Hand-over note after the customer visit

The customer builds welding lines for makers of trailer frames and crane parts. He wants about 40 stations a year of one type: a gantry-mounted robot station for gas-shielded arc welding of long steel parts, with two six-axis arms and a one-axis positioner that turns the part. His users now weld these parts by hand and turn them with the crane.

What it has to do:
- Take parts up to 4.5 m long that swing within 750 mm of the turning axis. Part and clamps weigh up to 1,000 kg, with their centre up to 370 mm off that axis.
- Weld with both torches at once, at up to 500 A each, and hold a torch within 0.5 mm of its taught seam.
- Carry 8 kg on each arm. The tool mount is ISO 9409-1-40-4-M6.
- Let each arm turn at least 300° about its mounting, so that it can change sides without parking.
- Shift the arms from one end of their travel to the other within 10 s, and turn the part half round within 10 s.

Where it has to fit:
- Parts are swung in from one long side, hanging from the hall crane at mid-length. On that side nothing fixed to the floor may stand higher than 300 mm between the part's ends.
- Crane loads pass over the station, so nothing may stand above 4.0 m.
- The same crane puts the station up. It lifts 2.5 t.
- The wire comes in 250 kg drums, 520 mm across and 780 mm high.
- The supply is 400 V three-phase. The floor is concrete and takes anchors.
- Spatter and grinding dust are everywhere. Neither may get into gears or electronics.
- An emergency stop must be in reach at each end of the part.

**Design reasoning**

**What the long part asks for**

Three loads set the sizes. The part turns with 1,000 kg × 9.81 × 0.37 m = 3,630 N m. Each arm holds 8 kg at full stretch. The gantry must hold two arms steady over the part while it leaves the loading side free.

**One column behind, nothing in front**

A portal would be stiffer, but its second leg needs a rail on the loading side. I take one column on a floor track behind the part, with a boom reaching over it. A low platform, 220 mm high, is all that lies on the loading side between the part's ends.

The boom is a welded box, 450 × 610 mm with 10 mm walls. Its second moment is 2 × 4,500 × 300² + 2 × 10 × 590³/12 = 1.15 × 10⁹ mm⁴. Boom and arms bring about 27 kN m to the root, so the stress is 27 × 10⁶ × 305 / (1.15 × 10⁹) = 7 MPa, and about 10 MPa at the cable slot in its floor. Stiffness sets the section. An open beam would twist as the arms swing; a box hardly does. I estimate 0.3 mm per kN at the outer arm, with column and track included. That has to be measured.

**Where the arms hang**

Slides along the boom would give more reach, but they add weight and play 4 m out. Fixed pads, 1,690 mm apart, are enough if the worst seam is in reach. That is the outer arm at the end of a 4.5 m part. Between its switches the track travels 3,440 mm, so the seam lies 530 mm beyond the arm along the track and 1,110 mm across. With the shoulder turned toward it and the wire pointing straight down on a seam 1,275 mm high, the wrist must stand 798 mm out and 793 mm down from the shoulder, which is 1,125 mm. Upper arm and forearm reach 610 + 668 = 1,278 mm.

**A carriage that wants to tip**

About the front rail, boom and arms pull forward with roughly 2.2 t m. Column, carriage plate and full wire drums hold back about 2.3 t m, of which 0.35 is wire. With empty drums the rear side lifts. Plain rollers would come off, so the carriage runs on two size 45 profile rails, 1,300 mm apart, whose eight blocks hold both ways.

A toothed belt would add its stretch over a 6 m bed, so a module 3 rack drives the carriage. The 3 kW motor gives 14.3 N m × 25 / 0.06 m = 6.0 kN before losses. About 4.4 t moves. At 5.5 kN it gains 1.25 m/s² and needs about 7.3 s for the travel at 0.5 m/s. At the drive's 12 kN peak it stops in 46 mm, inside the 100 mm between switch and buffer. The 54 mm left allow switch and relay 0.11 s to react, which is yet to be shown.

**Six joints, each against its load**

Stretched level, J2 holds 9.81 × (13 × 0.30 + 14 × 0.65 + 8 × 0.95 + 4 × 1.35 + 8 × 1.47) = 370 N m, with estimated link masses. Its cycloidal reducer is rated 412 N m, and the 1.5 kW motor gives 4.8 × 126 = 605 N m before losses. J3 needs about 130 of 245 N m. J1 has no weight to lift; its 490 N m reducer is hollow for the cables.

The wrist uses strain wave reducers, which are lighter. With the tool's centre 100 mm ahead of the flange, J5 holds 8 × 9.81 × 0.19 = 15 N m of its 19. J6 is the tight one: 7 N m allows 8 kg only within 89 mm of its axis. The J5 and J6 motors lie across the wrist and drive by belts; a mitre pair takes J6 round the corner.

**Cables through a joint that turns 340°**

J1 turns ±170°. Robot torsion cable takes 360° a metre, so the harness needs 170/360 = 0.47 m of free length. The arm's base is far too shallow for that. The harness therefore rises into the boom, turns over between two clamps and hangs free on the J1 axis for about 0.54 m, which gives 315° a metre. It is clamped untwisted with J1 at 0°. A window in the boom's side gives access to the clamps.

From the track's junction box and the welding sources, power, signals, water and welding current run through an energy chain, up the column and along trays in the boom. The torch hoses hang outside on spring balancers.

**Turning the part**

The axis stands 1,090 mm high, 870 mm above the platform. A 4.4 kW motor drives a 185:1 cycloidal reducer rated 3,724 N m. The tail bearing can slide, so a warm beam does not press on the headstock. The work is clamped on a 300 × 370 mm hollow section that unscrews from between the faceplates. A copper slip ring takes the welding current past the bearings.

**Making 40 a year**

- The frame is S235 plate and hollow section, cut, folded and welded. Welding moves it, so joints meet on small pads, and rails and rack on short bars, all milled afterwards.
- Eighty arms a year justify patterns, not dies. Base and turret are sand-cast in ductile iron; upper arm, elbow, forearm and wrist fork in A356. Milling them from solid would waste most of the metal. The castings need draft and cored rooms, and only their seats, joint faces and holes are machined.
- The A356 is ordered in the T6 temper: I estimate 120 MPa in the upper arm at J1's peak torque. It yields at about 165 MPa, but its fatigue strength is only about 60 MPa. Before release, that peak must be more than halved in the drive or the arm's 7 mm walls thickened.
- The arms' covers are printed in PA12, which needs no tooling.
- Motors, reducers, rails, rack, belts, torches and welding sources are bought.

**Putting it up with a 2.5 t crane**

By plate areas, carriage, column and boom weigh about 0.9, 1.6 and 1.0 t. As one weldment they would be too heavy, so they are bolted and dowelled. Twenty M20 bolts hold the boom; the upper six share 27 kN m / 0.78 m = 35 kN.

The bed comes first, levelled and anchored, then rails and rack, carriage, column and boom. Platform, positioner and stop posts follow. Each arm starts with its turret, which takes the base and then upper arm, elbow, forearm and wrist. It is bolted up under its pad, and once it hangs, its harness is drawn into the boom on a cord and clamped. Doors in the column's back open onto the line clamps. Gauge pins in reamed holes set each arm joint to zero.

**Check against the brief**

- Part 4.5 m long: met with the wire pointing down, with about 150 mm of arm to spare. With the wire leaning 45° back toward it, the outer arm falls about 50 mm short at the part's ends. The inner arm must weld those seams: it hangs √(530² + 580²) = 786 mm from them, the outer one 1,230 mm.
- Swing of 750 mm: met, 870 mm.
- 1,000 kg at 370 mm: met by the weights alone, narrowly. With about 35 N m from the boxes on the beam it comes to 3,665 of 3,724 N m. The drag of brushes and tail bearing has to be worked out against the 59 N m left. Starting the turn draws on the reducer's peak rating.
- Two torches at 500 A: met by the sources, torches and return brushes, each rated 500 A. Not shown for the 18 mm cables bunched in the energy chain: the buyer must name the duty cycle, and their heating be worked out for it.
- Seam within 0.5 mm: to be tested. The long boom is the weak spot; its give and the joints' play have to be added up before release.
- 8 kg per arm: met at the wrist with the centre within 89 mm of the J6 axis and 100 mm ahead of the flange; J5 then holds 8 × 9.81 × √(0.19² + 0.089²) = 16.5 N m. J2's 370 of 412 N m must be reckoned again with the castings' true masses. The tool mount is met: four M6 on a 40 mm circle, pilot 25 mm.
- Turn of 300°: met by the joint, 340°. Whether the hanging torch hose follows over the whole turn is to be tested.
- End to end in 10 s: met, about 7.3 s.
- Half turn in 10 s: met, 6 s at 30°/s, which leaves 4 s for the ramps.
- Loading side below 300 mm: met, 220 mm. The parked boom still covers one end of a long part, so the part must come in beneath it, with the arms folded. The height left there is still to be worked out.
- Height of 4.0 m: met by all that stands, 3.64 m over the lifting bosses. An arm stretched upward beside the boom would reach about 4.1 m, so the controller must bar that pose; the model has no such limit yet.
- Lifts of 2.5 t: met. The bed is the heaviest, about 1.9 t.
- Wire drums: met; both ride on the carriage, with 550 mm between stops.
- 400 V supply: missed as yet. Motors and welding sources suit it, but the cabinets for the servo drives and the safety relay are still to be designed. Their size, place, cooling and seals against dust have to be worked out, and without the relay the stop buttons stop nothing. The model doesn't have these cabinets.
- Anchoring: met for bed, pedestals and stop posts; the platform and the welding sources stand by their weight.
- Dust and spatter: missed on the track, where rack and pinion run open and need a cover before release. A plain roof over the rack would leave its teeth open at the side, because the drive's output flange, 100 mm across, passes close beside them along the whole travel. Bellows or a sealing band that lets it pass have to be worked out; the model doesn't have them. The joints' reducers are sealed; the seals are to be tested. Open bearings would let dust through to the wrist's mitre gears, so the ones beside them are sealed on both sides. Dust also enters the boom by its open windows and cable ports and can fall past the harness onto the encoder board in each arm's base, so the board is lacquered and its plugs are sealed. The harness loops at shoulder and elbow lie out in the spatter; each wears a slit sleeve of silicone-coated glass cloth, which is replaced when it burns through. The wrist's printed covers face the spatter too; if a test melts through their 2.5 mm, they must be aluminium.
- Emergency stops: partly met. Two buttons are in reach of each end, but they stop nothing until the safety relay is designed and built in. The one on the outer face of each pedestal is about 1 m beyond a 4.5 m part, so someone standing beside the part would have to step round to it. The second is therefore on the loading side, 1 m up on a post that stands 0.5 m beyond the part and just outside its swing.

design.py (build123d, millimetres) builds the pieces and their assembly, and ends with product, the parts list, where each made piece names the folder of its shop programs. Its other words: bodies: what moves as one, the first standing still; joins: how the copies of a body hold; joints: a tree, each at 0 in the pose drawn; stops: copies that meet at the end of a range; couples: gears, screws, belts and cables; cables: drawn only; order: each copy with the way it comes from, and how far; show: about six seconds of the product at work; stands: false if it is held, hung or bolted down; mounted: what a wall, door or bench holds; carries: the load of its use; yearly: how many are made in a year; spec: the ratings, loads, sizes and flows of such a product; drives: what moves each axis; tools: tool points with their payload. Part 1 of 6:

FILE: design.py
"""Arc welding station: a travelling column with two hanging six-axis arms, and a one-axis positioner."""

import functools
import math
from bisect import bisect
from collections import defaultdict
from contextlib import contextmanager
from itertools import accumulate
from typing import NamedTuple

from build123d import *


# ---------------------------------------------------------------- standards and patterns
PITCH = {3: 0.5, 4: 0.7, 5: 0.8, 6: 1, 8: 1.25, 10: 1.5, 12: 1.75, 16: 2, 20: 2.5}
TAP_DRILL = {3: 2.5, 4: 3.3, 5: 4.2, 6: 5, 8: 6.8, 10: 8.5, 12: 10.2, 16: 14, 20: 17.5}
CLEARANCE = {3: 3.4, 4: 4.5, 5: 5.5, 6: 6.6, 8: 9, 10: 11, 12: 13.5, 16: 17.5, 20: 22, 24: 26}
HEAD = {3: 5.5, 4: 7, 5: 8.5, 6: 10, 8: 13, 10: 16, 12: 18, 16: 24, 20: 30}  # ISO 4762
COUNTERBORE = {3: 6.5, 4: 8, 5: 10, 6: 11, 8: 15, 10: 18, 12: 20, 16: 26, 20: 33}
NUT = {6: (5.2, 7), 8: (6.8, 9.2)}  # ISO 7040: the hexagon's height, and that over the nylon ring
WASHER = {8: (8.4, 16, 1.6), 10: (10.5, 20, 2)}  # ISO 7089
BEARINGS = {"6813": (65, 85, 10), "6805": (25, 37, 7), "6200": (10, 30, 9), "698": (8, 19, 6), "688": (8, 16, 5)}
SEALED = {"6805": 22, "6200": 32, "698": 7}  # with their grams: the sizes beside the mitre gears, sealed on both sides
KEYS, KEY, SHIM = {8: (3, 1.2), 14: (5, 2), 19: (6, 2.5), 25: (3, 1.2), 35: (10, 3)}, (3, 8), (8.1, 11, 2)  # DIN 6885: wide and proud on each shaft (25 is a thin tube); the loose key's side and length
END_PLAY = 0.2  # behind an outer ring that slides in its seat
COUNTERSINK = 2.3  # times the screw, ISO 10642
SLIP, RUN, PRESS, LEAD_IN, GAP = 0.04, 0.08, 0.012, 0.5, 2  # off a spigot, off a journal, over a bearing's bore, chamfer of a seat, between turning links
WIDE_SLIP, SEAT_PRESS, SMALL_PRESS = 0.15, 0.01, 0.008  # off a spigot over 100, off a bearing's seat (N7), over a bore of 8 (m5)
WELD_LAND, DRAFT = 10, 1.5
EDGE_BREAK = 0.4  # on the plates whose cut edges a hand meets
FACE_STOCK, PAD_THICK = 5, 10  # weldments meet on pads, and FACE_STOCK is milled off those after welding
UP = (Align.CENTER, Align.CENTER, Align.MIN)
WAYS = {"+X": (1, 0, 0), "-X": (-1, 0, 0), "+Y": (0, 1, 0), "-Y": (0, -1, 0), "+Z": (0, 0, 1), "-Z": (0, 0, -1)}
CENTRE = [(0, 0)]


def facing(way, x=0, y=0, z=0):
    """The plane through a point that looks along an axis."""
    return Plane((x, y, z), x_dir=(0, 1, 0) if "X" in way else (1, 0, 0), z_dir=WAYS[way])


def polar(radius, angle):
    return radius * math.cos(math.radians(angle)), radius * math.sin(math.radians(angle))


def circle_of(diameter, count, start=None):
    start = 180 / count if start is None else start
    return [polar(diameter / 2, start + 360 * k / count) for k in range(count)]


def row_of(pitch, count):
    return [pitch * (k - (count - 1) / 2) for k in range(count)]


def corners(width, height, x=0, y=0):
    return [(x + u * width / 2, y + v * height / 2) for u, v in ((-1, -1), (1, -1), (1, 1), (-1, 1))]


class Holes(NamedTuple):
    """Like holes in one face. m: their screw; sink: the depth of their counterbore."""
    kind: str
    on: Plane
    at: list
    d: float
    depth: float
    through: bool = True
    m: int = 0
    sink: float = 0


def clear(on, at, m, depth, sink=0):
    return Holes("drilled", on, at, CLEARANCE[m], depth, True, m, sink)


def countersunk(on, at, m, depth):
    return Holes("countersunk", on, at, CLEARANCE[m], depth, True, m)


def tapped(on, at, m, depth, through=False):
    return Holes("tapped", on, at, m, depth, through, m)


def reamed(on, at, d, depth, through=False):
    return Holes("reamed", on, at, d, depth, through)


def seat(on, d, depth, through=False):
    """A bored seat with a lead-in."""
    return Holes("seat", on, CENTRE, d, depth, through)


def recess(on, d, depth, through=False):
    return Holes("recess", on, CENTRE, d, depth, through)


class Strip(NamedTuple):
    """Folded sheet: flat legs along x with a bend between each two; a positive angle folds up."""
    legs: tuple
    angles: tuple
    radius: float
    thick: float
    width: float


class Servo(NamedTuple):
    """AC servo motor with a 24 V brake and an absolute encoder; the flange face is z = 0."""
    name: str
    side: float
    length: float
    pilot: float
    boss: float
    circle: float
    m: int
    shaft: float
    shaft_length: float
    end_m: int
    plug: float
    leads: tuple
    grams: float
    stack: str = ""


class Reducer(NamedTuple):
    """Reducer with its own output bearing; the case's mounting face is z = 0. spur: the module, the two tooth counts and the width of its first stage."""
    name: str
    flange: float
    spigot: float
    thick: float
    back: float
    circle: float
    m: int
    count: int
    hub: float
    hub_back: float
    front: float
    hub_circle: float
    hub_m: int
    bore: float
    grams: float
    spur: tuple = ()


# ---------------------------------------------------------------- bought drives
SERVO_180 = Servo("AC servo motor 3 kW 400 V 14.3 Nm, 180 flange, with 24 V brake and absolute encoder", 180, 215, 114.3, 3.2, 200, 12, 35, 65, 12, 26, (12, 7), 19000)
SERVO_180L = SERVO_180._replace(name="AC servo motor 4.4 kW 400 V 28.4 Nm, 180 flange, with 24 V brake and absolute encoder", length=260, leads=(14, 7), grams=27000, stack="L")
SERVO_110 = Servo("AC servo motor 1.5 kW 400 V 4.8 Nm, 110 flange, with 24 V brake and absolute encoder", 110, 170, 95, 5, 130, 8, 19, 40, 6, 20, (8, 4), 6200)
SERVO_80 = Servo("AC servo motor 750 W 400 V 2.4 Nm, 80 flange, with 24 V brake and absolute encoder", 80, 140, 70, 3, 90, 5, 19, 35, 5, 14, (6, 4), 3400)
SERVO_60 = Servo("AC servo motor 200 W 400 V 0.64 Nm, 60 flange, with 24 V brake and absolute encoder", 60, 105, 50, 3, 70, 4, 14, 30, 0, 10, (5, 4), 1300)
SERVO_40 = Servo("AC servo motor 100 W 400 V 0.32 Nm, 40 flange, with 24 V brake and absolute encoder", 40, 100, 30, 2.5, 46, 4, 8, 25, 0, 7, (5, 4), 650)
J1_GEAR = Reducer("hollow cycloidal reducer size 50C with centre gear and pinion, 125:1, 490 Nm", 222, 180, 25, 11, 204, 8, 8, 150, 11, 67, 118, 10, 66, 14600)
J2_GEAR = Reducer("cycloidal reducer size 42N, 126:1, 412 Nm", 159, 134, 24, 18, 147, 6, 12, 118, 7, 46, 92, 10, 32, 6300, (1, 16, 50, 8))
J3_GEAR = Reducer("cycloidal reducer size 25N, 126:1, 245 Nm", 133, 112, 22, 17, 123, 5, 12, 94, 6, 44, 72, 8, 32, 3800, (0.8, 16, 50, 8))
J4_GEAR = Reducer("hollow strain wave reducer size 25 with crossed roller bearing, 50:1, 39 Nm", 110, 86, 18, 15, 100, 4, 8, 76, 15, 30, 62, 5, 44, 1400)
J5_GEAR = Reducer("strain wave reducer size 17 with crossed roller bearing, 80:1, 22 Nm", 80, 62, 7, 12, 71, 3, 6, 50, 18, 5, 38, 4, 20, 520)
J6_GEAR = Reducer("strain wave reducer size 14 with crossed roller bearing, 50:1, 7 Nm", 70, 54, 20, 4, 62, 3, 6, 46, 4, 28, 36, 4, 18, 480)
TURN_GEAR = Reducer("cycloidal reducer size 380N, 185:1, 3724 Nm", 295, 255, 30, 60, 276, 10, 16, 222, 45, 55, 184, 16, 48, 44000, (1.5, 16, 64, 12))
HUB_ANGLES = (45, 75, 165, 195, 285, 315)  # three pairs, between the crankshafts
TURN_HUB_ANGLES = [crank + a for crank in (0, 120, 240) for a in (35, 60, 85)]
INPUT_WEB, SEAT_RELIEF = 4, 1  # a motor's shaft ends this far short of its reducer; a spigot, of its seat's floor
PILOT_DEPTH, HUB_DOWEL, DOWEL_LENGTH, SEAL_CORD = 4, 6, 16, 2
DIAMOND_LAND, DIAMOND_WAIST = 0.25, 0.7  # of a diamond pin's diameter
J1_SEAL, J2_SEAL, J3_SEAL, COLLAR_SEAL, HUB_SEAL = 184, 131, 109, 66, 40  # O-ring bores
SEAL_GROOVE = (2.6, 1.6)  # wide, deep: the cord is squeezed by a fifth
GREASE_PLUG, PORT_THREAD, DRUM_PORT_THREAD, RUBBER_PRESS = 8, 11, 12, 0.4
BELT_PITCH, WRIST_BELT, J4_BELT, BELT_THICK, PULLEY_RIM = 3, 6, 9, 1.3, 1.5  # HTD 3M
WRIST_TEETH, J4_MOTOR_TEETH, J4_SHAFT_TEETH = 24, 32, 48
BEVEL_TEETH, BEVEL_MODULE, BEVEL_TOE, BEVEL_BACK, BEVEL_SCREW = 20, 1.25, 8.5, 26, 21

# ---------------------------------------------------------------- arm, standing upright on z = 0
SHOULDER_X, SHOULDER_Z, UPPER_ARM, ELBOW_RISE, FOREARM, FLANGE_X = 150, 450, 610, 100, 660, 90
ARM_Y = 80  # the upper arm's inner face
RANGES = ((-170, 170), (-100, 157), (-150, 80), (-155, 155), (-137, 134), (-220, 220))
POSES = {"tip": (11, 98, -16, 0, -117, -45), "root": (32, -26, 44, 0, -102, -45)}
ZERO_PIN, ZERO_DEPTH = 4, 6  # mastering at 0 degrees: a gauge pin goes through both links of J1, J2, J3 and J5, a two-pin gauge into those of J4 and J6
J2_ZERO, J3_ZERO, J4_ZERO, J5_ZERO, J6_ZERO = (25, 88), (20, -72), (127, 145), -33, (25, 80)  # x and z from the axis; x in each link

BASE_HEIGHT, BASE_FLANGE, BASE_FOOT, BASE_CIRCLE, BASE_DOWEL = 160, 350, 22, 305, 12
BASE_OUTLINE = [(0, 0), (BASE_FLANGE / 2, 0), (BASE_FLANGE / 2, 22, 4), (125, 28, 8), (123, 112, 40), (134, 140, 30), (135, BASE_HEIGHT), (0, BASE_HEIGHT)]
BASE_ROOM, DECK_UNDER, DECK_Z = 230, 80, 95
PANEL_X, PANEL_Z, PANEL_WINDOW = -180, 56, (152, 44)
PANEL_BOSS = (178, 84, 14)  # wide, high, corner
PANEL, PANEL_THICK, PANEL_SCREWS = (166, 68), 3, corners(120, 56)
POWER_Y, POWER_FLANGE, POWER_CUTOUT, POWER_SCREWS, POWER_HOOD = -18, (113, 43, 5), (86, 35), corners(103, 32), (93, 100)  # rectangular connector size 16B
SOCKET_Y, SOCKET_D, SOCKET_LENGTH = 58, 24, 50  # the signal socket
BOARD, BOARD_THICK, STANDOFF = (113, 41), 1.6, 50  # on the power connector's screws
BOARD_PLUGS = [(x + 8, y) for y in (-15, 15) for x in row_of(19, 3)]  # one for each encoder
BOARD_FEED, BOARD_CORNER = (-43, 0), 4
HOLDER_X, HOLDER_HOLES, HOLDER_HOLE = 4, (10.4, 27.4), 3.2  # the cell holder BX0123
BASE_CLAMP, BASE_CLAMP_RISE, BASE_CLAMP_BORE, BASE_CLAMP_SCREWS = (58, 16, 58), 40, 22, [(-22, 0), (22, 0)]
BASE_CLAMP_BACK, BASE_CLAMP_TURN = 48, 25  # how far it stands before the fixed leg of the J1 loop, and its heading
LOOP_SPAN = 80  # the harness's J1 loop: from its fixed leg to the one that twists on the axis
LOOP_PLACES = [(1.5, 6.8), (-7.4, 5), (-2.4, -6.5), (-8.9, 1.2), (1.2, -0.3), (3.4, -8.3), (5.3, -4.1), (8.1, -0.6), (7.5, 4), (-4.5, 7.8), (-3.5, 2.6), (-5.7, -1.4)]  # the twelve leads in its clamps
STOP_Z, STOP_SEAT, STOP_BUFFER, STOP_BOSS = 145, 131, (24, 24), (36, 115)  # J1's stop, just outside its range
DOG_X, DOG_Z, DOG_HEAD, DOG_STEM = 132, 174, (56, 24, 20), (20, 28, 15)  # wide, high, thick
TUBE_D, TUBE_BORE, TUBE_COLLAR, TUBE_TOP = 50, 44, (64, 3), 258
BASE_BOLTS = clear(facing("+Z", z=30), circle_of(BASE_CIRCLE, 4), 20, 30, 30 - BASE_FOOT)
BASE_DOWELS = circle_of(BASE_CIRCLE, 2, 90)

TURRET_Z, LID_Z, J1_MOTOR_X, J1_MOTOR_Z, TURRET_WALL = BASE_HEIGHT + GAP, 243, -100, 270, 9
DRUM_OUTLINE = [(0, TURRET_Z), (135, TURRET_Z), (135, 250, 22), (0, 266)]
DRUM_ROOM = [(0, 184), (124, 184, 8), (124, LID_Z - 4, 16), (0, LID_Z - 4)]
MOTOR_BOSS = [(0, 168), (30, 170), (81, 214, 20), (81, J1_MOTOR_Z), (0, J1_MOTOR_Z)]
MOTOR_BOSS_ROOM = [(0, 186), (30, 186, 8), (70, 220, 12), (70, 246, 8), (0, 246)]
MOTOR_BAY = (-38, 126)  # its front, its width
NECK = [(225, -112, 126, -100, 102, 2.2, 0), (270, -104, 134, -97, 94, 2.6, 0), (325, -40, 166, -93, 76, 3.2, 0), (385, 26, 208, -91, 72, 3.5, 0), (450, 66, 236, -90, 70, 3.5, 0)]
NECK_WINDOW, NECK_PORT = (84, 312, 96, 44, 12), (30, 312, 26)  # x, z, sizes, slant; x, z, diameter
BARREL, BARREL_ROOM, BARREL_BACK, BARREL_FRONT = 102, 86, -98, ARM_Y - 3
J2_CAP_LENGTH, J2_CAP_CIRCLE, CAP_WALL = 102, 185, 3
J2_CAP_FLUTE, CAP_FLUTES = 24, (84, 62)  # from this far over a cap's rim, its screws' wells are open to the side; the elbow's lower and upper ones
GEAR_Z, GEAR_WIDTH, GEAR_BEARING_Z, GEAR_BOSS, LIP_SEAL_Z, LIP_SEAL = 196, 12, 235, 100, 247, (65, 8)
J2_SPACER, J3_SPACER = 150, 106
J1_PORT_Z, J2_PORT_Y, J3_PORT_Y, J3_PORT_ANGLE = 210, 11, 13, 25  # grease ports
BUSH, BUSH_BORE, BUSH_Y, WINDOW_BUSH_Y = (25, 12), 19, (-96, 60), (58, 76)

ARM_MID, ARM_WALL, ARM_PAD_TOP = 122, 7, 100
ARM_ROWS = [(s, -half, half, 85, top, n, ARM_MID) for s, half, top, n in (
    (-100, 100, 168, 4.5), (25, 97, 168, 4.5), (120, 80, 166, 4), (220, 65, 162, 3.5), (340, 60, 158, 3.5), (470, 62, 156, 3.5), (570, 76, 156, 4.5), (690, 80, 156, 4.5))]
ARM_ENDS = dict(start=(100, "z"), end=(80, "z"))
ARM_PADS = ((0, 140), (UPPER_ARM, 112))  # place, diameter
ARM_POCKETS = ((0, 60, 150, 30), (UPPER_ARM, 48, UPPER_ARM - 90, 28))  # place and radius of each end
HARNESS_CLAMP, HARNESS_SCREWS, HARNESS_PAD = (44, 14, 39), [(-16, 0), (16, 0)], 48

ELBOW_BACK, ELBOW_FRONT, ELBOW_WALL, ELBOW_END_WALL = -110, 135, 7, 14
ELBOW_ROWS = [(ELBOW_BACK - 10, 6, 170, -61, 61, 3, 0), (-60, -16, 176, -69, 69, 3, 0), (0, -26, 178, -73, 73, 2.8, 0), (65, 4, 176, -73, 73, 2.4, 0),
              (112, 28, 172, -71, 71, 2, 0), (ELBOW_FRONT + 10, 29, 171, -70, 70, 2, 0)]
ELBOW_BARREL, ELBOW_CUP, ELBOW_CUP_Y, J3_MOTOR_Y = 82, 64, -75, 5
ELBOW_PORT = (42, 120, 25)  # x, z, diameter
BELT_WINDOW, HARNESS_PORT = (78, 102, 54), (146, 24)  # z, length, width; z, diameter
J4_SEAT_X, J4_MOTOR_Z, J4_PLATE, J4_PLATE_Z, J4_PLATE_THICK = 111, 49.6, (78, 114), 72, 12  # belt 222-3M
J4_SLIDE, J4_SLIDE_SCREWS, J4_TAKE_UP = (78, 62, 5), corners(68, 24), 4
J4_PLATE_SCREWS = [(-32, 87), (32, 87), (32, 120), (-32, 120)]
J4_SHAFT_D, J4_SHAFT_BORE, J4_SHAFT_END, J4_SHAFT_FLAT, SLEEVE = 25, 19, 126, (11.5, 42), (16, 1)
SLEEVE_SEAT, SLEEVE_BUSH = 8, (28, 4)
J4_LOCK_X, J4_KEY_HOLE = 90, 5  # the wave generator's set screw, and the way to it
CAP_ROWS = [(-245, 4, 126, -46, 46, 4, 0), (-190, 5, 150, -54, 54, 3.5, 0), (-140, 5, 167, -60, 60, 3, 0), (ELBOW_BACK, 5, 171, -62, 62, 3, 0)]
CAP_SCREWS, CAP_FOOT, CAP_PORT = corners(94, 80, 0, 88), 6, (-135, 98, 20)

FOREARM_BACK, FOREARM_FRONT, WRIST_SPIGOT, WRIST_SPIGOT_LENGTH, FOREARM_FLOOR = ELBOW_FRONT + GAP, 470, 106, 20, 153
FOREARM_OUTLINE = [(0, FOREARM_BACK), (70, FOREARM_BACK), (70, 175, 200), (63, 330, 900), (62, FOREARM_FRONT), (0, FOREARM_FRONT)]
FOREARM_ROOM = [(0, FOREARM_FLOOR), (63, FOREARM_FLOOR, 10), (57, 330, 900), (56, 425, 20), (50, 442, 10), (50, FOREARM_FRONT), (0, FOREARM_FRONT)]
WRIST_SCREW_ANGLES = range(30, 360, 60)

FORK_HALF, FORK_RADIUS, FORK_GAP, FORK_BACK, FORK_COLLAR, FORK_PORT = 52, 46, 38, 482, 62, 56
THROAT_CLEAR, THROAT_ANGLE = 37.5, 43
J5_MOTOR_X, J6_MOTOR_X = FOREARM - 105, FOREARM - 150  # belts 282-3M and 372-3M
MOTOR_WINDOW = [(486, -29, 7), (567, -29, 7), (577, -20, 7), (577, 20, 7), (567, 29, 7), (486, 29, 7)]
MOTOR_PLATE, MOTOR_PLATE_THICK, MOTOR_EARS, PULLEY_Y = 44, 4, 34.5, 68.5
COVER_RADIUS, COVER_HEIGHT, COVER_WALL, COVER_SCREWS = 44, 30, 2.5, corners(74, 73, 569.5)
HEAD_RADIUS, HEAD_HALF, HEAD_NOSE, HEAD_NOSE_HALF, HEAD_ROOM = 40, 36, 44, 35.5, (33, 27.5)
STUB_D, STUB_FLANGE, STUB_CIRCLE, STUB_END = 38, (56, 5), 47, 28
WRIST_SHAFT, WRIST_SHAFT_END, J5_CAP_FLANGE, J5_CAP_BOSS, J5_BEARING_Z = 8, 26.5, 3, (56, 16), 9.5  # heights over the fork's side
FLANGE_D, FLANGE_PILOT, FLANGE_CIRCLE, FLANGE_BACK = 63, 25, 40, 70  # ISO 9409-1-40-4-M6
SENSOR_D, SENSOR_LENGTH, SENSOR_CIRCLE, BRACKET_THICK, BRACKET_SLIT = 70, 60, 56, 20, 3
TORCH_OFFSET, TORCH_D, TORCH_BACK, TORCH_FRONT, NECK_STRAIGHT, NECK_RADIUS, NECK_ANGLE, NOZZLE = 115, 36, 115, 245, 45, 120, 35, 110

# ---------------------------------------------------------------- track
BED_X, BED_LENGTH, RAIL_Y = -1300, 6000, (-900, 400)
BED_BEAM, BED_CROSS, CROSS_PITCH, CROSS_COUNT = (200, 300, 10), (200, 100, 6), 1100, 6
FOOT, FOOT_PITCH, FOOT_COUNT, FOOT_ANCHOR, ANCHOR = (200, 330, 25), 800, 8, 125, 24
JACK, JACK_BESIDE = 16, 60  # a levelling screw by each anchor
BED_Z = FOOT[2]
SEAT, SEAT_HOLES = (80, 40), 4  # the seats are welded on in lengths that the mill can reach
SEAT_Z = BED_Z + BED_BEAM[1] + SEAT[1]
RAIL, RAIL_PITCH, RAIL_HOLES = (45, 38), 105, 56  # size 45 profile rail
BLOCK, BLOCK_TOP, BLOCK_SCREWS, BLOCK_PAD = (140, 86), 70, corners(60, 60), (110, 90)
BLOCKS = [(side * x, y) for y, row in zip(RAIL_Y, ((500, 960), (650, 960))) for side in (-1, 1) for x in row]  # the inner ones stand by the column's side walls
MODULE, PINION_TEETH, RACK_TEETH, RACK_SIDE, RACK_COUNT, RACK_SCREWS = 3, 40, 108, 29, 4, 8
RACK_SEAT, RACK_DOWEL, SWITCH_SEAT = 30, 8, (70, 30, 50)
RACK_LENGTH = RACK_TEETH * MODULE * math.pi
RACK_Y = RAIL_Y[0] + 77  # the pitch line
DRIVE_X, DRIVE_Y = -800, RACK_Y + MODULE * PINION_TEETH / 2
TRAVEL, SWITCH_LEAD = (-3170, 470), 100  # from buffer to buffer; the switches trip this far ahead
BED_END, BED_END_EAR, BUFFER = 30, (300, 560), (100, 80)
BED_Y = sum(RAIL_Y) / 2
BED_WIDTH = RAIL_Y[1] - RAIL_Y[0] + BED_BEAM[0]
TRAY = Strip((60, 300, 60), (90, 90), 3, 3, CROSS_PITCH - GAP)  # one length between each two cross members
TRAY_Z = BED_Z + BED_CROSS[1]
CHAIN, CHAIN_BAND, CHAIN_BAR, CHAIN_FIXED, CHAIN_BEND, CHAIN_MOVING, CHAIN_Y = (60, 296, 50), 24, 7, BED_X, -2020, -330, 0
ARM_LINES = (22, 8, 18, 8, 8, 10)  # motors, water out, welding current, water back, feeder control, encoders
LINES, CABLE_GAP = (6, *SERVO_180.leads, *ARM_LINES, *ARM_LINES, 10), 3  # side by side in the chain: earth, track motor, both arms, gas
CARRIAGE, CARRIAGE_X, CARRIAGE_RIB = (2200, BED_WIDTH, 30), 50, (20, 80, 1440)
SWITCH_X = [end + CARRIAGE_X + side * (CARRIAGE[0] / 2 - SWITCH_LEAD) for end, side in zip(TRAVEL, (-1, 1))]
EARTH_AT, GAS_INLET = (200, -118), (560, 230)
CARRIAGE_Z = SEAT_Z + BLOCK_TOP + PAD_THICK
DECK_TOP = CARRIAGE_Z + CARRIAGE[2]
BUFFER_Z = (CARRIAGE_Z + DECK_TOP + CARRIAGE_RIB[1]) / 2  # the carriage's plate and rib together cover the buffer's face
DRIVE_PLATE, DRIVE_PAD, DRIVE_PITCH, DRIVE_WAY = (300, 180, 20), (140, 50), (250, 100), 196
GEARBOX_D, GEARBOX_FLANGE, GEARBOX_PILOT, GEARBOX_CIRCLE, GEARBOX_LENGTH = 152, (179, 10), 140, 168, 160
OUTPUT_D, OUTPUT_CIRCLE, OUTPUT_PILOT, OUTPUT_FACE = 100, 80, 50, -38  # the gearbox's output flange, ISO 9409-1-80
DRUM, HOOD, DRUM_X, DRUM_Y = (520, 780), 200, 850, (-520, 50)
DRUM_STOP, HOOD_SKIRT = 300, 24

# ---------------------------------------------------------------- column and boom
WALL = 10
COLUMN_WIDTH, COLUMN_FRONT, COLUMN_BACK, COLUMN_TOP, KNEE_Z, HEAD_Z = 970, -330, 430, 3600, 1900, 2680
COLUMN_FOOT, COLUMN_FOOT_Y = (1150, 1340, 25), -180
JOINT_PAD, JOINT_PITCH, JOINT_DOWEL = (396, 110), 260, (20, 60)  # each pad takes two bolts
FOOT_PADS = [(x, y, 90) for x in row_of(1040, 2) for y in row_of(472, 3)]  # x, y, turn
COLUMN_Z = DECK_TOP + 2 * PAD_THICK + COLUMN_FOOT[2]
GUSSET, GUSSET_X, COLUMN_RIB_Z, COLUMN_WAY = (510, 480), (-465, 465), (990, 1850), (560, 260)  # the gussets carry the side walls on to the front blocks
DOOR, DOOR_LAP, DOOR_THICK, DOOR_Z = (340, 420), 25, 3, (1280, 2140, 3200)  # in the column's back, one over each line clamp
LINE_CLAMP, LINE_CLAMP_PITCH, LIFTING_BOSS = (40, 330, 30), 296, (70, 40)
COLUMN_SLOT = (-120, 3270, 110, 180)
NAME_PLATE, RATING_PLATE, SIGN_THICK, SIGN_EDGE = (380, 180, 1785), (280, 190, 1595), 2, 12  # wide, high, over the floor
COLUMN_PORT = (-150, 800, 60)
ROOT_Y, ROOT_THICK = -470, 25
HEAD_Y = ROOT_Y + 2 * (ROOT_THICK + PAD_THICK)
ROOT_PADS = [(x, z, 90) for x in (-430, -255, 255, 430) for z in row_of(520, 2)] + [(0, -275, 0), (0, 405, 0)]  # round the boom's four walls
BOOM_WIDTH, BOOM_TIP, BOOM_Z, BOOM_TOP, BOOM_KNEE, BOOM_SLOPE = 450, -4570, 2900, 3510, -3450, 5.5
BOOM_RIB_Y, BOOM_WAY = (-1200, -1900, -2650, -3350), (300, 380)
WAY_CORNER, BOOM_TRAY = 40, Strip((50, 200, 50), (90, 90), 2, 2, 1600)
BOOM_WINDOW, BOOM_WINDOW_Z, BOOM_SLOT = (300, 220), BOOM_Z + 190, (-800, 220, 260)
ARM_AT = {"tip": -4200, "root": -2510}
PAD, PAD_SHIFT, PAD_CORNER = (430, 630, 30), -45, 15
PAD_Z = BOOM_Z - PAD[2]
LOOP_CLAMP_Z, LOOP_TOP, LOOP_SLOT, PAD_SLOT = 3165, 3230, 50, 60  # each arm's J1 loop stands in the boom, behind the window
LOOP_CLAMP, LOOP_CLAMP_RISE, LOOP_CLAMP_SCREWS = (50, 30, 39), 18, circle_of(33, 2, 0)  # DIN 3015-1 group 3
WELD_PLATE, WELD_NUT, WELD_NUT_PLAY = 3, (10, 6), 0.4  # under each of these clamps
LOOP_BRACKET, LOOP_BRACKET_END = Strip((154, 140), (90,), 20, WALL, 40), 30  # its tip reaches this far past the fixed leg
LOOP_BUSH, LOOP_BUSH_BORES = (62, 12), (34, 24)  # its rim, wide and high; round the twisting and the fixed leg
LINE_SWERVE = ((0, 450), (82, 120))  # across the tray, and ahead of the root arm's axis
FEEDER_AT = {"tip": (-4210, 3180), "root": (-2330, 3180)}
FEEDER_PLATE, FEEDER_PLATE_SCREWS, FEEDER_SCREWS = (280, 400, 15), corners(244, 340), corners(170, 150, 0, 80)
FEEDER_DRIVE_SCREWS = corners(170, 70, 0, -67)
LIMITER, LIMITER_FLANGE = 12, (20, 2)
FEEDER = (130, 140, 260)  # across the boom, along it, high
GAS_AT, GAS_SCREWS, GAS_REACH, GAS_PITCH = (-3100, 3000), corners(110, 80), 290, 90
CABLE_PORT, WIRE_PORT = (650, 3400, 80), (180, 3380, 30)  # behind each feeder, height, diameter
GROMMET_WALL, PLINTH_PORT_D = 4, 60
JIB_X, JIB_AT = -185, {"tip": (-4535, 237), "root": (-2870, 195)}  # y, swing
JIB_POST, JIB_HUB, JIB_BAR, JIB_LENGTH = (40, 60), 40, 20, 560
BALANCER, BALANCER_DROP, BALANCER_TURN = (115, 55), 125, 80

# ---------------------------------------------------------------- positioner, platform, welding sources
TURN_X, TURN_Y, TURN_Z = -1350, -3090, 1090
BEAM, BEAM_LENGTH, BEAM_END, BEAM_EAR = (300, 370, 10), 5430, 20, 50
BOX, BOX_X, BOX_THICK, HANDLE = (710, 230, 60), (-785, 785), 4, (130, 75, 12, 24)
CLAMP_HOLE, CLAMP_GRID, CLAMP_ROWS = 16, (200, 150), 26  # for the clamps of 16 mm welding tables
HUB_D, HUB_THICK, BEAM_BOLT_PITCH, BEAM_DOWEL, TURN_DOWEL = 420, 36, 120, (16, 40), (12, 24)
SLIP_RING, SLIP_RING_CIRCLE, BRUSH, BRUSH_RADIUS, BRUSH_ANGLE = (300, 5), 322, (90, 30), 189, 15
PEDESTAL_WIDTH, PEDESTAL_DEPTH, PEDESTAL_HOLE, PEDESTAL_SCREWS = 440, 300, 300, corners(230, 300)
HEADSTOCK_DEPTH = 420
PLINTH, PLINTH_TOP, PLINTH_WEB, PLINTH_PORT, PLINTH_ANCHORS = (870, 1000, 210), 700, 250, 290, corners(790, 840)
RING_D, RING_PROUD, ADAPTER, ADAPTER_FLANGE, ADAPTER_CIRCLE, ADAPTER_PORT_CIRCLE, GREASE_PIPE = 340, 20, 224, (275, 16), 240, 204, 250
TAIL_D, TAIL_SPIGOT, TAIL_POINTS = 240, 204, circle_of(222, 12)  # the tail bearing
BEAM_GAP = RING_PROUD + TURN_GEAR.front + HUB_THICK - PILOT_DEPTH
JOURNAL, JOURNAL_FLANGE, HATCH = (80, 95), 20, (330, 380, 3)
STOP_Y, STOP_D = 108, 22
STOP_POST_AT, STOP_POST, POST_HOUSING, POST_BUTTON_Z = (2750, 840), (60, 1060), 60, 1000  # along and across from the middle of the turning axis; wide, high; deep
POST_FOOT, POST_ANCHOR = (160, 10), 10
PLATFORM, PLATFORM_CORNER, PLATFORM_TURN, PLATFORM_BEAM, PLATFORM_RIBS = (3900, 2050, 220), (450, -4430), 5.5, (100, 4), 6
DECK_THICK = 6
SOURCE_SOCKETS = {"return": (-90, 260, 44), "live": (90, 260, 44), "control": (90, 190, 24), "water out": (40, 150, 18), "water back": (0, 110, 18)}  # y, z, diameter
SOURCE, SOURCE_FEET, SOURCE_AT = (650, 440, 680), 50, ((360, -1300), (1350, -1300))
SOURCE_FRAME, SOURCE_SEAM = 40, 3  # round each side cover
JUNCTION, JUNCTION_SCREWS = (300, 160, 120), corners(330, 100)


# ================================================================ features
def outline(points, mode=Mode.ADD):
    """In a sketch: a polygon; a third number rounds that corner."""
    with BuildSketch(mode=Mode.PRIVATE) as shape:
        Polygon(*[p[:2] for p in points], align=None)
        for x, y, radius in (p for p in points if len(p) > 2):
            fillet(shape.vertices().sort_by_distance((x, y, 0))[0], radius)
    face = shape.sketch.face()
    return add(face if face.normal_at().Z > 0 else -face, mode=mode)


def turned(points, on=Plane.XY, mode=Mode.ADD):
    """Revolves an outline of (radius, height) about the plane's normal."""
    with BuildSketch(Plane(on.origin, on.x_dir, -on.y_dir), mode=Mode.PRIVATE) as section:
        outline(points)
    return revolve(section.sketch, Axis(on.origin, on.z_dir), mode=mode)


def disc(d, low, high, on=Plane.XY, mode=Mode.ADD):
    with Locations(on.offset(low)):
        return Cylinder(d / 2, high - low, align=UP, mode=mode)


def block(x, y, z, mode=Mode.ADD):
    """A box between two values along each axis."""
    with Locations((min(x), min(y), min(z))):
        return Box(abs(x[1] - x[0]), abs(y[1] - y[0]), abs(z[1] - z[0]), align=Align.MIN, mode=mode)


def drill_depth(holes):
    """How deep the drill's full diameter goes: on past a blind thread or reamed hole."""
    return holes.depth + (0 if holes.through else 3 * PITCH[holes.m] if holes.kind == "tapped" else 1)


def drill_size(holes):
    return {"tapped": TAP_DRILL.get(holes.m), "reamed": holes.d - 0.15}.get(holes.kind, holes.d)


def drill(*patterns):
    for h in patterns:
        r, core = h.d / 2, drill_size(h) / 2
        mouth = [(r + LEAD_IN, 0), (r, -LEAD_IN)] if h.kind == "seat" else [(r, 0)]
        if h.sink:
            mouth = [(COUNTERBORE[h.m] / 2, 0), (COUNTERBORE[h.m] / 2, -h.sink), (r, -h.sink)]
        if h.kind == "countersunk":
            mouth = [(COUNTERSINK * h.m / 2, 0), (r, r - COUNTERSINK * h.m / 2)]
        floor, point = [(r, -h.depth), (0, -h.depth)], (0, -drill_depth(h) - core * math.tan(math.radians(20)))
        if not h.through and h.kind == "tapped":
            floor = [(r, -h.depth), (core, -h.depth), (core, -drill_depth(h)), point]
        if not h.through and h.kind == "reamed":
            floor = [(r, -drill_depth(h)), point]
        cutter = turned([(0, 0), *mouth, *floor], mode=Mode.PRIVATE)
        with Locations(*[h.on.location * Pos(*p) for p in h.at]):
            add(cutter, mode=Mode.SUBTRACT)


def break_edges(plate):
    """Chamfers the rim and the windows of a plate, on both faces."""
    chamfer(plate.faces().sort_by(SortBy.AREA)[-2:].edges(), EDGE_BREAK)


def hollow_section(width, height, wall):
    """In a sketch: cold-formed hollow section."""
    RectangleRounded(width, height, 2 * wall)
    RectangleRounded(width - 2 * wall, height - 2 * wall, wall, mode=Mode.SUBTRACT)


def fold(strip):
    """The strip's first leg starts at the origin and lies on z = 0; its width is centred on y = 0."""
    at, heading, half = Vector(0, strip.thick / 2), 0, strip.thick / 2
    with BuildSketch(Plane.XZ, mode=Mode.PRIVATE) as section:
        for leg, angle in zip(strip.legs, (*strip.angles, 0)):
            with Locations(Location(at, heading)):
                Rectangle(leg, strip.thick, align=(Align.MIN, Align.CENTER))
            at += Vector(*polar(leg, heading))
            if angle:
                side = math.copysign(90, angle)
                centre = at + Vector(*polar(strip.radius + half, heading + side))
                rim = [[centre + Vector(*polar(r, heading - side + angle * k / 2)) for k in range(3)] for r in (strip.radius, strip.radius + strip.thick)]
                add(Face(Wire([Edge.make_three_point_arc(*rim[0]), Edge.make_line(rim[0][2], rim[1][2]), Edge.make_three_point_arc(*rim[1][::-1]), Edge.make_line(rim[1][0], rim[0][0])])))
                at, heading = (rim[0][2] + rim[1][2]) / 2, heading + angle
    extrude(section.sketch, strip.width / 2, both=True)


# ================================================================ lofted bodies
def section(x, y0, y1, z0, z1, n, mid, slope):
    """The outline across X at x: y0 to y1 wide at height mid, z0 to z1 high. n: 2 an ellipse, 6 nearly square. Both halves lean in from mid by slope."""
    y, half, edges = (y0 + y1) / 2, (y1 - y0) / 2, []
    for high in (z1 - mid, z0 - mid):
        lean = min(slope * abs(high), 0.6 * half)
        turns = [k * math.pi / 400 for k in range(401)]
        rise = [abs(math.sin(t)) ** (2 / n) if 0 < k < 400 else 0 for k, t in enumerate(turns)]
        fine = [Vector(x, y + (half - lean * r) * math.copysign(abs(math.cos(t)) ** (2 / n), math.cos(t)), mid + high * r) for t, r in zip(turns, rise)]
        run = [0, *accumulate((b - a).length for a, b in zip(fine, fine[1:]))]
        spots = [(bisect(run, s := run[-1] * k / 12) - 1, s) for k in range(1, 12)]
        points = [fine[0], *(fine[i] + (fine[i + 1] - fine[i]) * ((s - run[i]) / (run[i + 1] - run[i])) for i, s in spots), fine[-1]]
        ways = [Vector(0, -lean, way * high).normalized() * (run[-1] / 12) for way in (1, -1)]
        edges.append(Edge.make_spline(points, ways, parameters=list(range(13)), scale=False))
    return Wire(edges)


def rounded(row, depth, how):
    """Rows that close an end over depth: a barrel about "z", or "flat" with an edge of that radius."""
    x, y0, y1, z0, z1, n, mid = row
    y, out = (y0 + y1) / 2, []
    for f in (0.12, 0.2, 0.3, 0.4, 0.5, 0.6, 0.7, 0.8, 0.87, 0.93, 0.97, 0.99, 1):
        fy, fz = {"z": (f, 1 - (1 - f) ** 4 * 1.3), "flat": (1, 1)}[how]
        edge = abs(depth) * (1 - f) * (how == "flat")
        out.append((x + depth * (1 - math.sqrt(1 - f * f)), y + (y0 - y) * fy + edge, y + (y1 - y) * fy - edge, mid + (z0 - mid) * fz + edge, mid + (z1 - mid) * fz - edge, n, mid))
    return out


def even(rows):
    """Rows at even steps, on curves that pass through the given ones and never overshoot them."""
    steps = [math.hypot(b[0] - a[0], max(abs(v - u) for u, v in zip(a[1:5], b[1:5]))) for a, b in zip(rows, rows[1:])]
    rates = [[(v - u) / h for u, v in zip(a, b)] for a, b, h in zip(rows, rows[1:], steps)]
    slopes = [rates[0], *([2 * p * q / (p + q) if p * q > 0 else 0 for p, q in zip(a, b)] for a, b in zip(rates, rates[1:])), rates[-1]]
    out, count = [], min(max(round(sum(steps) / 15), 20), 40)
    for i in range(count):
        s, k = i * sum(steps) / (count - 1), 0
        while k < len(steps) - 1 and s > steps[k]:
            s, k = s - steps[k], k + 1
        t, h = s / steps[k], steps[k]
        out.append([(1 + 2 * t) * (1 - t) ** 2 * a + t * (1 - t) ** 2 * h * p + t * t * (3 - 2 * t) * b + t * t * (t - 1) * h * q for a, b, p, q in zip(rows[k], rows[k + 1], slopes[k], slopes[k + 1])])
    return out


def lofted(rows, at, wall=0.0, start=None, end=None, draft=DRAFT):
    """A smooth solid along the plane's x through rows (x, y0, y1, z0, z1, n, mid); with wall, the room inside it."""
    if wall:
        near = [(rows[max(k - 1, 0)], rows[min(k + 1, len(rows) - 1)]) for k in range(len(rows))]
        rows = [(r[0], *(r[i] + wall * math.hypot(1, (b[i] - a[i]) / (b[0] - a[0])) * (1 if i % 2 else -1) for i in range(1, 5)), *r[5:]) for r, (a, b) in zip(rows, near)]
    for way, how in ((1, start), (-1, end)):
        first, *rest = rows[::way]
        first = (first[0] + way * (wall if how else -bool(wall)), *first[1:])
        rows = ((rounded(first, way * max(how[0] - wall, 1), how[1]) if how else [first]) + rest)[::way]
    rows = even(rows)
    near = [(rows[max(k - 1, 0)], rows[min(k + 1, len(rows) - 1)]) for k in range(len(rows))]
    steep = [min(math.hypot(1, max(abs(b[1] - a[1]), abs(b[2] - a[2])) / (b[0] - a[0])), 4) for a, b in near]
    return Solid.make_loft([at * section(*r, math.tan(math.radians(draft)) * s) for r, s in zip(rows, steep)])


ALONG_X = Plane((0, 0, 0), x_dir=(1, 0, 0), z_dir=(0, -1, 0))  # rows give x, z, -y
ALONG_Z = Plane((0, 0, 0), x_dir=(0, 0, 1), z_dir=(0, 1, 0))  # rows give z, x, y


def drafted(radius, length):
    """The radius at that length from the parting."""
    return radius - abs(length) * math.tan(math.radians(DRAFT))


def drafted_pad(width, height, corner):
    """In a sketch: a rounded rectangle that narrows from the parting, x = 0, toward both ends."""
    end = drafted(height / 2, width / 2)
    outline([(0, -height / 2), (width / 2, -end, corner), (width / 2, end, corner), (0, height / 2), (-width / 2, end, corner), (-width / 2, -end, corner)])


def case_points(gear):
    return circle_of(gear.circle, gear.count)


def hub_points(gear):
    return [polar(gear.hub_circle / 2, a) for a in {J6_GEAR: (90, 180, 270), TURN_GEAR: TURN_HUB_ANGLES}.get(gear, HUB_ANGLES)]


def hub_dowel(gear):
    return [(gear.hub_circle / 2, 0)]


def seal_seat(on, bore):
    """A shallow recess whose rim backs an O-ring."""
    return recess(on, bore + 2 * SEAL_GROOVE[0], SEAL_GROOVE[1])


def motor_seat(on, servo, depth, through=False):
    """The seat of a motor that closes a grease chamber; an O-ring lies round its pilot."""
    return [seal_seat(on, servo.pilot), seat(on.offset(-SEAL_GROOVE[1]), servo.pilot, depth - SEAL_GROOVE[1], through)]


def grease_ports(on, radius, height, angles, depth, thread=PORT_THREAD, through=False):
    """Radial ways into a grease chamber, to fill it by and to vent it; each has a thread for its plug."""
    mouths = [Plane(on.from_local_coords((*polar(radius, a), height)), on.z_dir, on.from_local_coords(polar(1, a)) - on.origin) for a in angles]
    return [Holes("drilled", mouth, CENTRE, TAP_DRILL[GREASE_PLUG], depth) for mouth in mouths] + [tapped(mouth, CENTRE, GREASE_PLUG, thread, through) for mouth in mouths]


def zero_hole(on, depth=ZERO_DEPTH, through=False):
    return reamed(on, CENTRE, ZERO_PIN, depth, through)


def key_floor(d, z):
    return facing("+X", d / 2 + KEYS[d][1] - KEY[0], 0, z)


def key_seat(floor):
    with BuildSketch(floor, mode=Mode.PRIVATE) as pocket:
        SlotOverall(KEY[1], KEY[0], rotation=90)
    extrude(pocket.sketch, KEY[0], mode=Mode.SUBTRACT)


def servo_points(servo):
    return circle_of(servo.circle, 4)


# ================================================================ arm: base
DECK, COLLAR_SEAT = facing("+Z", z=DECK_Z), facing("+Z", z=DECK_Z - TUBE_COLLAR[1])
BASE_TOP_CUTS = [seat(DECK.offset(PILOT_DEPTH), J1_GEAR.hub, PILOT_DEPTH), seal_seat(DECK, COLLAR_SEAL), recess(DECK, TUBE_COLLAR[0] + 1, TUBE_COLLAR[1]), seal_seat(COLLAR_SEAT, TUBE_D),
                 seat(COLLAR_SEAT.offset(-SEAL_GROOVE[1]), TUBE_D, DECK_Z - TUBE_COLLAR[1] - DECK_UNDER, True), reamed(DECK, hub_dowel(J1_GEAR), HUB_DOWEL, DOWEL_LENGTH / 2)]
J1_HUB_SCREWS = clear(facing("-Z", z=DECK_UNDER - 2), hub_points(J1_GEAR), J1_GEAR.hub_m, DECK_Z - DECK_UNDER + 2, 3)
BASE_DOWEL_HOLES = reamed(facing("-Z"), BASE_DOWELS, BASE_DOWEL, 14)
PANEL_FACE = facing("-X", PANEL_X, 0, PANEL_Z)
BASE_PANEL_CUTS = [tapped(PANEL_FACE, PANEL_SCREWS, 4, 10)]
STOP_FACE = facing("-X", -STOP_SEAT, 0, STOP_Z)
BASE_STOP_CUTS = [recess(STOP_FACE.offset(5), STOP_BUFFER[0] + 2, 5), tapped(STOP_FACE, CENTRE, 16, STOP_SEAT - STOP_BOSS[1], True)]
BASE_CLAMP_SEAT = Plane(Vector(0, LOOP_SPAN, DECK_UNDER) - polar(BASE_CLAMP_BACK, BASE_CLAMP_TURN), polar(1, BASE_CLAMP_TURN + 90), WAYS["-Z"])
BASE_CLAMP_THREADS = tapped(BASE_CLAMP_SEAT, BASE_CLAMP_SCREWS, 5, 8)
BASE_ZERO = zero_hole(facing("+X", BASE_OUTLINE[-2][0], 0, STOP_Z), ZERO_DEPTH + 1)


@functools.cache
def base_skin(stock=0):
    with BuildPart() as skin:
        with BuildSketch(PANEL_FACE.offset(stock)):
            drafted_pad(*PANEL_BOSS)
        extrude(amount=PANEL_X - stock + 40)
        turned(BASE_OUTLINE)
    return skin.part


@functools.cache
def base_room(reach=1):
    """What the core forms; it runs on by reach past the machined faces."""
    r, deck = BASE_ROOM / 2, DECK_Z + PILOT_DEPTH
    with BuildPart() as room:
        turned([(0, -reach), (r, -reach), (r, DECK_UNDER, 8), (20, DECK_UNDER), (20, deck), (r, deck, 8), (r, 125, 20), (r + 8, 146, 20), (r + 8, BASE_HEIGHT + reach), (0, BASE_HEIGHT + reach)])
        with BuildSketch(PANEL_FACE.offset(reach)):
            RectangleRounded(*PANEL_WINDOW, 8)
        extrude(amount=PANEL_X - reach + 50)
        disc(STOP_BOSS[0], STOP_BOSS[1], STOP_SEAT, facing("-X", z=STOP_Z), Mode.SUBTRACT)
    return room.part


def make_arm_base():
    with BuildPart() as base:
        add(base_skin())
        add(base_room(), mode=Mode.SUBTRACT)
        drill(*BASE_TOP_CUTS, BASE_BOLTS, J1_HUB_SCREWS, BASE_DOWEL_HOLES, *BASE_PANEL_CUTS, *BASE_STOP_CUTS, BASE_CLAMP_THREADS, BASE_ZERO)
    return base.part


PANEL_FIXING = clear(facing("+Z", z=PANEL_THICK), PANEL_SCREWS, 4, PANEL_THICK)
PANEL_POWER_SCREWS = clear(facing("+Z", POWER_Y, 0, PANEL_THICK), POWER_SCREWS, 4, PANEL_THICK)


def make_connector_panel():
    with BuildPart() as panel:
        with BuildSketch():
            RectangleRounded(*PANEL, 16)
            with Locations((POWER_Y, 0)):
                RectangleRounded(*POWER_CUTOUT, 3, mode=Mode.SUBTRACT)
            with Locations((SOCKET_Y, 0)):
                Circle(SOCKET_D / 2 + 0.2, mode=Mode.SUBTRACT)
        extrude(amount=PANEL_THICK)
        drill(PANEL_FIXING, PANEL_POWER_SCREWS)
    return panel.part


BOARD_FIXING = Holes("drilled", facing("+Z", z=BOARD_THICK), POWER_SCREWS, 4.3, BOARD_THICK, m=4)


def make_encoder_board():
    with BuildPart() as board:
        with BuildSketch():
            RectangleRounded(*BOARD, BOARD_CORNER)
            with Locations(*[(HOLDER_X + x, 0) for x in HOLDER_HOLES]):
                Circle(HOLDER_HOLE / 2, mode=Mode.SUBTRACT)
        extrude(amount=BOARD_THICK)
        drill(BOARD_FIXING)
    return board.part


def tube_outline():
    r, bore, collar = (TUBE_D - SLIP) / 2, TUBE_BORE / 2, TUBE_COLLAR[0] / 2
    return [(bore + 1, DECK_UNDER), (r - LEAD_IN, DECK_UNDER), (r, DECK_UNDER + LEAD_IN), (r, DECK_Z - TUBE_COLLAR[1]), (collar, DECK_Z - TUBE_COLLAR[1]), (collar, DECK_Z),
            (r, DECK_Z), (r, TUBE_TOP - 2), (r - 0.7, TUBE_TOP), (bore + 1, TUBE_TOP), (bore, TUBE_TOP - 1), (bore, DECK_UNDER + 1)]


def make_cable_tube():
    """Keeps the harness off the centre gear; the reducer presses its collar onto an O-ring."""
    with BuildPart() as tube:
        turned(tube_outline())
    return tube.part


# ================================================================ arm: turret
J2_MOUNT_Y = ARM_Y + PILOT_DEPTH - J2_GEAR.front
J1_MOTOR_FACE = facing("+Z", J1_MOTOR_X, 0, J1_MOTOR_Z)

SHOULDER = facing("+Y", SHOULDER_X, 0, SHOULDER_Z)
J2_MOTOR_FACE, J2_CAP_FACE = facing("-Y", SHOULDER_X, 0, SHOULDER_Z), facing("-Y", SHOULDER_X, BARREL_BACK, SHOULDER_Z)
GEAR_BEARING_SEAT = seat(facing("-Z", z=GEAR_BEARING_Z), BEARINGS["6813"][1], BEARINGS["6813"][2] + END_PLAY)
TURRET_BOTTOM_CUTS = [seat(facing("-Z", z=TURRET_Z), J1_GEAR.spigot, 24, True), GEAR_BEARING_SEAT, recess(facing("-Z", z=LIP_SEAL_Z - 2), GEAR_BEARING_SEAT.d - 6, 2), seat(facing("-Z", z=LIP_SEAL_Z), *LIP_SEAL),
                      recess(facing("-Z", z=LIP_SEAL_Z + LIP_SEAL[1]), TUBE_D + 4, 10, True), tapped(facing("-Z", z=TURRET_Z), case_points(J1_GEAR), J1_GEAR.m, 16)]
TURRET_TOP_CUTS = [*motor_seat(J1_MOTOR_FACE, SERVO_110, SERVO_110.boss + 2), tapped(J1_MOTOR_FACE, servo_points(SERVO_110), SERVO_110.m, 16)]
J2_FLOOR_Y = J2_MOUNT_Y - J2_GEAR.back - SEAT_RELIEF
TURRET_FRONT_CUTS = [recess(SHOULDER.offset(BARREL_FRONT), J2_GEAR.flange + 7, BARREL_FRONT - J2_MOUNT_Y), seat(SHOULDER.offset(J2_MOUNT_Y), J2_GEAR.spigot, J2_MOUNT_Y - J2_FLOOR_Y),
                     seat(SHOULDER.offset(J2_FLOOR_Y), SERVO_110.pilot, J2_FLOOR_Y, True), tapped(SHOULDER.offset(J2_MOUNT_Y), case_points(J2_GEAR), J2_GEAR.m, 13)]
TURRET_BACK_CUTS = [recess(J2_MOTOR_FACE.offset(3), 2 * BARREL_ROOM - 14, 3), seal_seat(J2_MOTOR_FACE, SERVO_110.pilot),
                    tapped(J2_MOTOR_FACE, servo_points(SERVO_110), SERVO_110.m, 13), tapped(J2_CAP_FACE, circle_of(J2_CAP_CIRCLE, 4), 4, 10)]
TURRET_PORTS = grease_ports(Plane.XY, DRUM_OUTLINE[1][0], J1_PORT_Z, (90, 270), 14, DRUM_PORT_THREAD, True) + grease_ports(SHOULDER, drafted(BARREL, J2_PORT_Y), J2_PORT_Y, (0, 270), BARREL - SERVO_110.pilot / 2 + 2)
DOG_SCREWS = clear(facing("-Z"), [(-18, 0), (18, 0)], 8, DOG_HEAD[2])
DOG_THREADS = tapped(facing("+X", DOG_X, 0, DOG_Z), DOG_SCREWS.at, 8, 18)
TURRET_ZERO = zero_hole(facing("+Y", SHOULDER_X + J2_ZERO[0], BARREL_FRONT, SHOULDER_Z + J2_ZERO[1]))


def motor_bay(grow=0, floor=J1_MOTOR_Z, mode=Mode.ADD):
    """The bay of the J1 motor between the neck's cheeks."""
    with BuildSketch(Plane.XY.offset(floor), mode=Mode.PRIVATE) as bay:
        with Locations((MOTOR_BAY[0] + grow, 0)):
            RectangleRounded(170, MOTOR_BAY[1] + 2 * grow, 12 + grow, align=(Align.MAX, Align.CENTER))
    extrude(bay.sketch, 90, mode=mode)


def neck_openings(reach=90):
    """The harness window on the upper arm's side, and the port for the J1 motor's leads on the other."""
    x, z, length, width, slant = NECK_WINDOW
    with BuildSketch(facing("+Y", x, 40, z), mode=Mode.PRIVATE) as window:
        SlotOverall(length, width, rotation=slant)
    extrude(window.sketch, reach, taper=DRAFT)
    x, z, d = NECK_PORT
    turned([(0, 0), (d / 2, 0), (drafted(d / 2, reach), reach), (0, reach)], facing("-Y", x, -60, z))


@functools.cache
def turret_skin():
    with BuildPart() as skin:
        add(lofted(NECK, ALONG_Z))
        turned(DRUM_OUTLINE)
        turned(MOTOR_BOSS, facing("+Z", J1_MOTOR_X))
        turned([(0, BARREL_BACK), (drafted(BARREL, BARREL_BACK), BARREL_BACK), (BARREL, 0), (drafted(BARREL, BARREL_FRONT), BARREL_FRONT), (0, BARREL_FRONT)], SHOULDER)
    return skin.part


@functools.cache
def turret_room(reach=1):
    with BuildPart() as room:
        add(lofted(NECK, ALONG_Z, TURRET_WALL))
        split(bisect_by=Plane.XY.offset(LID_Z + 18))
        motor_bay(TURRET_WALL, LID_Z, Mode.SUBTRACT)
        disc(2 * BARREL - 8, -3, BARREL_FRONT, SHOULDER, Mode.SUBTRACT)
        turned([(0, BARREL_BACK - reach), (BARREL_ROOM, BARREL_BACK - reach), (BARREL_ROOM, -3, 6), (0, -3)], SHOULDER)
        neck_openings()
        turned(DRUM_ROOM)
        turned(MOTOR_BOSS_ROOM, facing("+Z", J1_MOTOR_X))
        disc(GEAR_BOSS, GEAR_BEARING_Z, LIP_SEAL_Z, mode=Mode.SUBTRACT)
        disc(J1_GEAR.spigot - 8, TURRET_Z - reach, 190)
        disc(TUBE_D - 6, LID_Z - 10, LID_Z + 20)
        disc(60, -30, 5, J1_MOTOR_FACE)
    return room.part


def make_turret():
    with BuildPart() as turret:
        add(turret_skin())
        motor_bay(mode=Mode.SUBTRACT)
        add(turret_room(), mode=Mode.SUBTRACT)
        block((DOG_X, DOG_X + DOG_HEAD[2]), (-DOG_HEAD[0], DOG_HEAD[0]), (TURRET_Z, TURRET_Z + DOG_HEAD[1]), Mode.SUBTRACT)
        drill(*TURRET_BOTTOM_CUTS, *TURRET_TOP_CUTS, *TURRET_FRONT_CUTS, *TURRET_BACK_CUTS, *TURRET_PORTS, DOG_THREADS, TURRET_ZERO)
    return turret.part


DOG_ZERO = zero_hole(facing("-Z", 0, STOP_Z - DOG_Z), DOG_STEM[2], True)


def make_stop_dog():
    """Its stem reaches down past the base's rim, and meets the stop bolt from either side."""
    with BuildPart() as dog:
        Box(*DOG_HEAD, align=UP)
        with Locations((0, -(DOG_HEAD[1] + DOG_STEM[1]) / 2)):
            Box(*DOG_STEM, align=UP)
        drill(DOG_SCREWS, DOG_ZERO)
    return dog.part


J2_SPACER_THICK = SERVO_110.shaft_length + INPUT_WEB - (J2_MOUNT_Y - J2_GEAR.back)


def spacer_outline(servo, d, thick):
    r, pilot, spigot, c, (wide, deep) = d / 2, servo.pilot / 2, (servo.pilot - SLIP) / 2, LEAD_IN, SEAL_GROOVE
    bore, floor = pilot - 8, thick - servo.boss - 2
    return [(bore, -PILOT_DEPTH), (spigot - c, -PILOT_DEPTH), (spigot, c - PILOT_DEPTH), (spigot, 0), (r - c, 0), (r, c), (r, thick - c), (r - c, thick),
            (pilot + wide, thick), (pilot + wide, thick - deep), (pilot, thick - deep), (pilot, floor), (bore, floor)]


def spacer_screws(servo, thick):
    return clear(facing("+Z", z=thick), servo_points(servo), servo.m, thick)


def motor_spacer(servo, d, thick):
    """Sets the motor back, so that its shaft ends before the reducer's spur stage."""
    with BuildPart() as spacer:
        turned(spacer_outline(servo, d, thick))
        drill(spacer_screws(servo, thick))
    return spacer.part
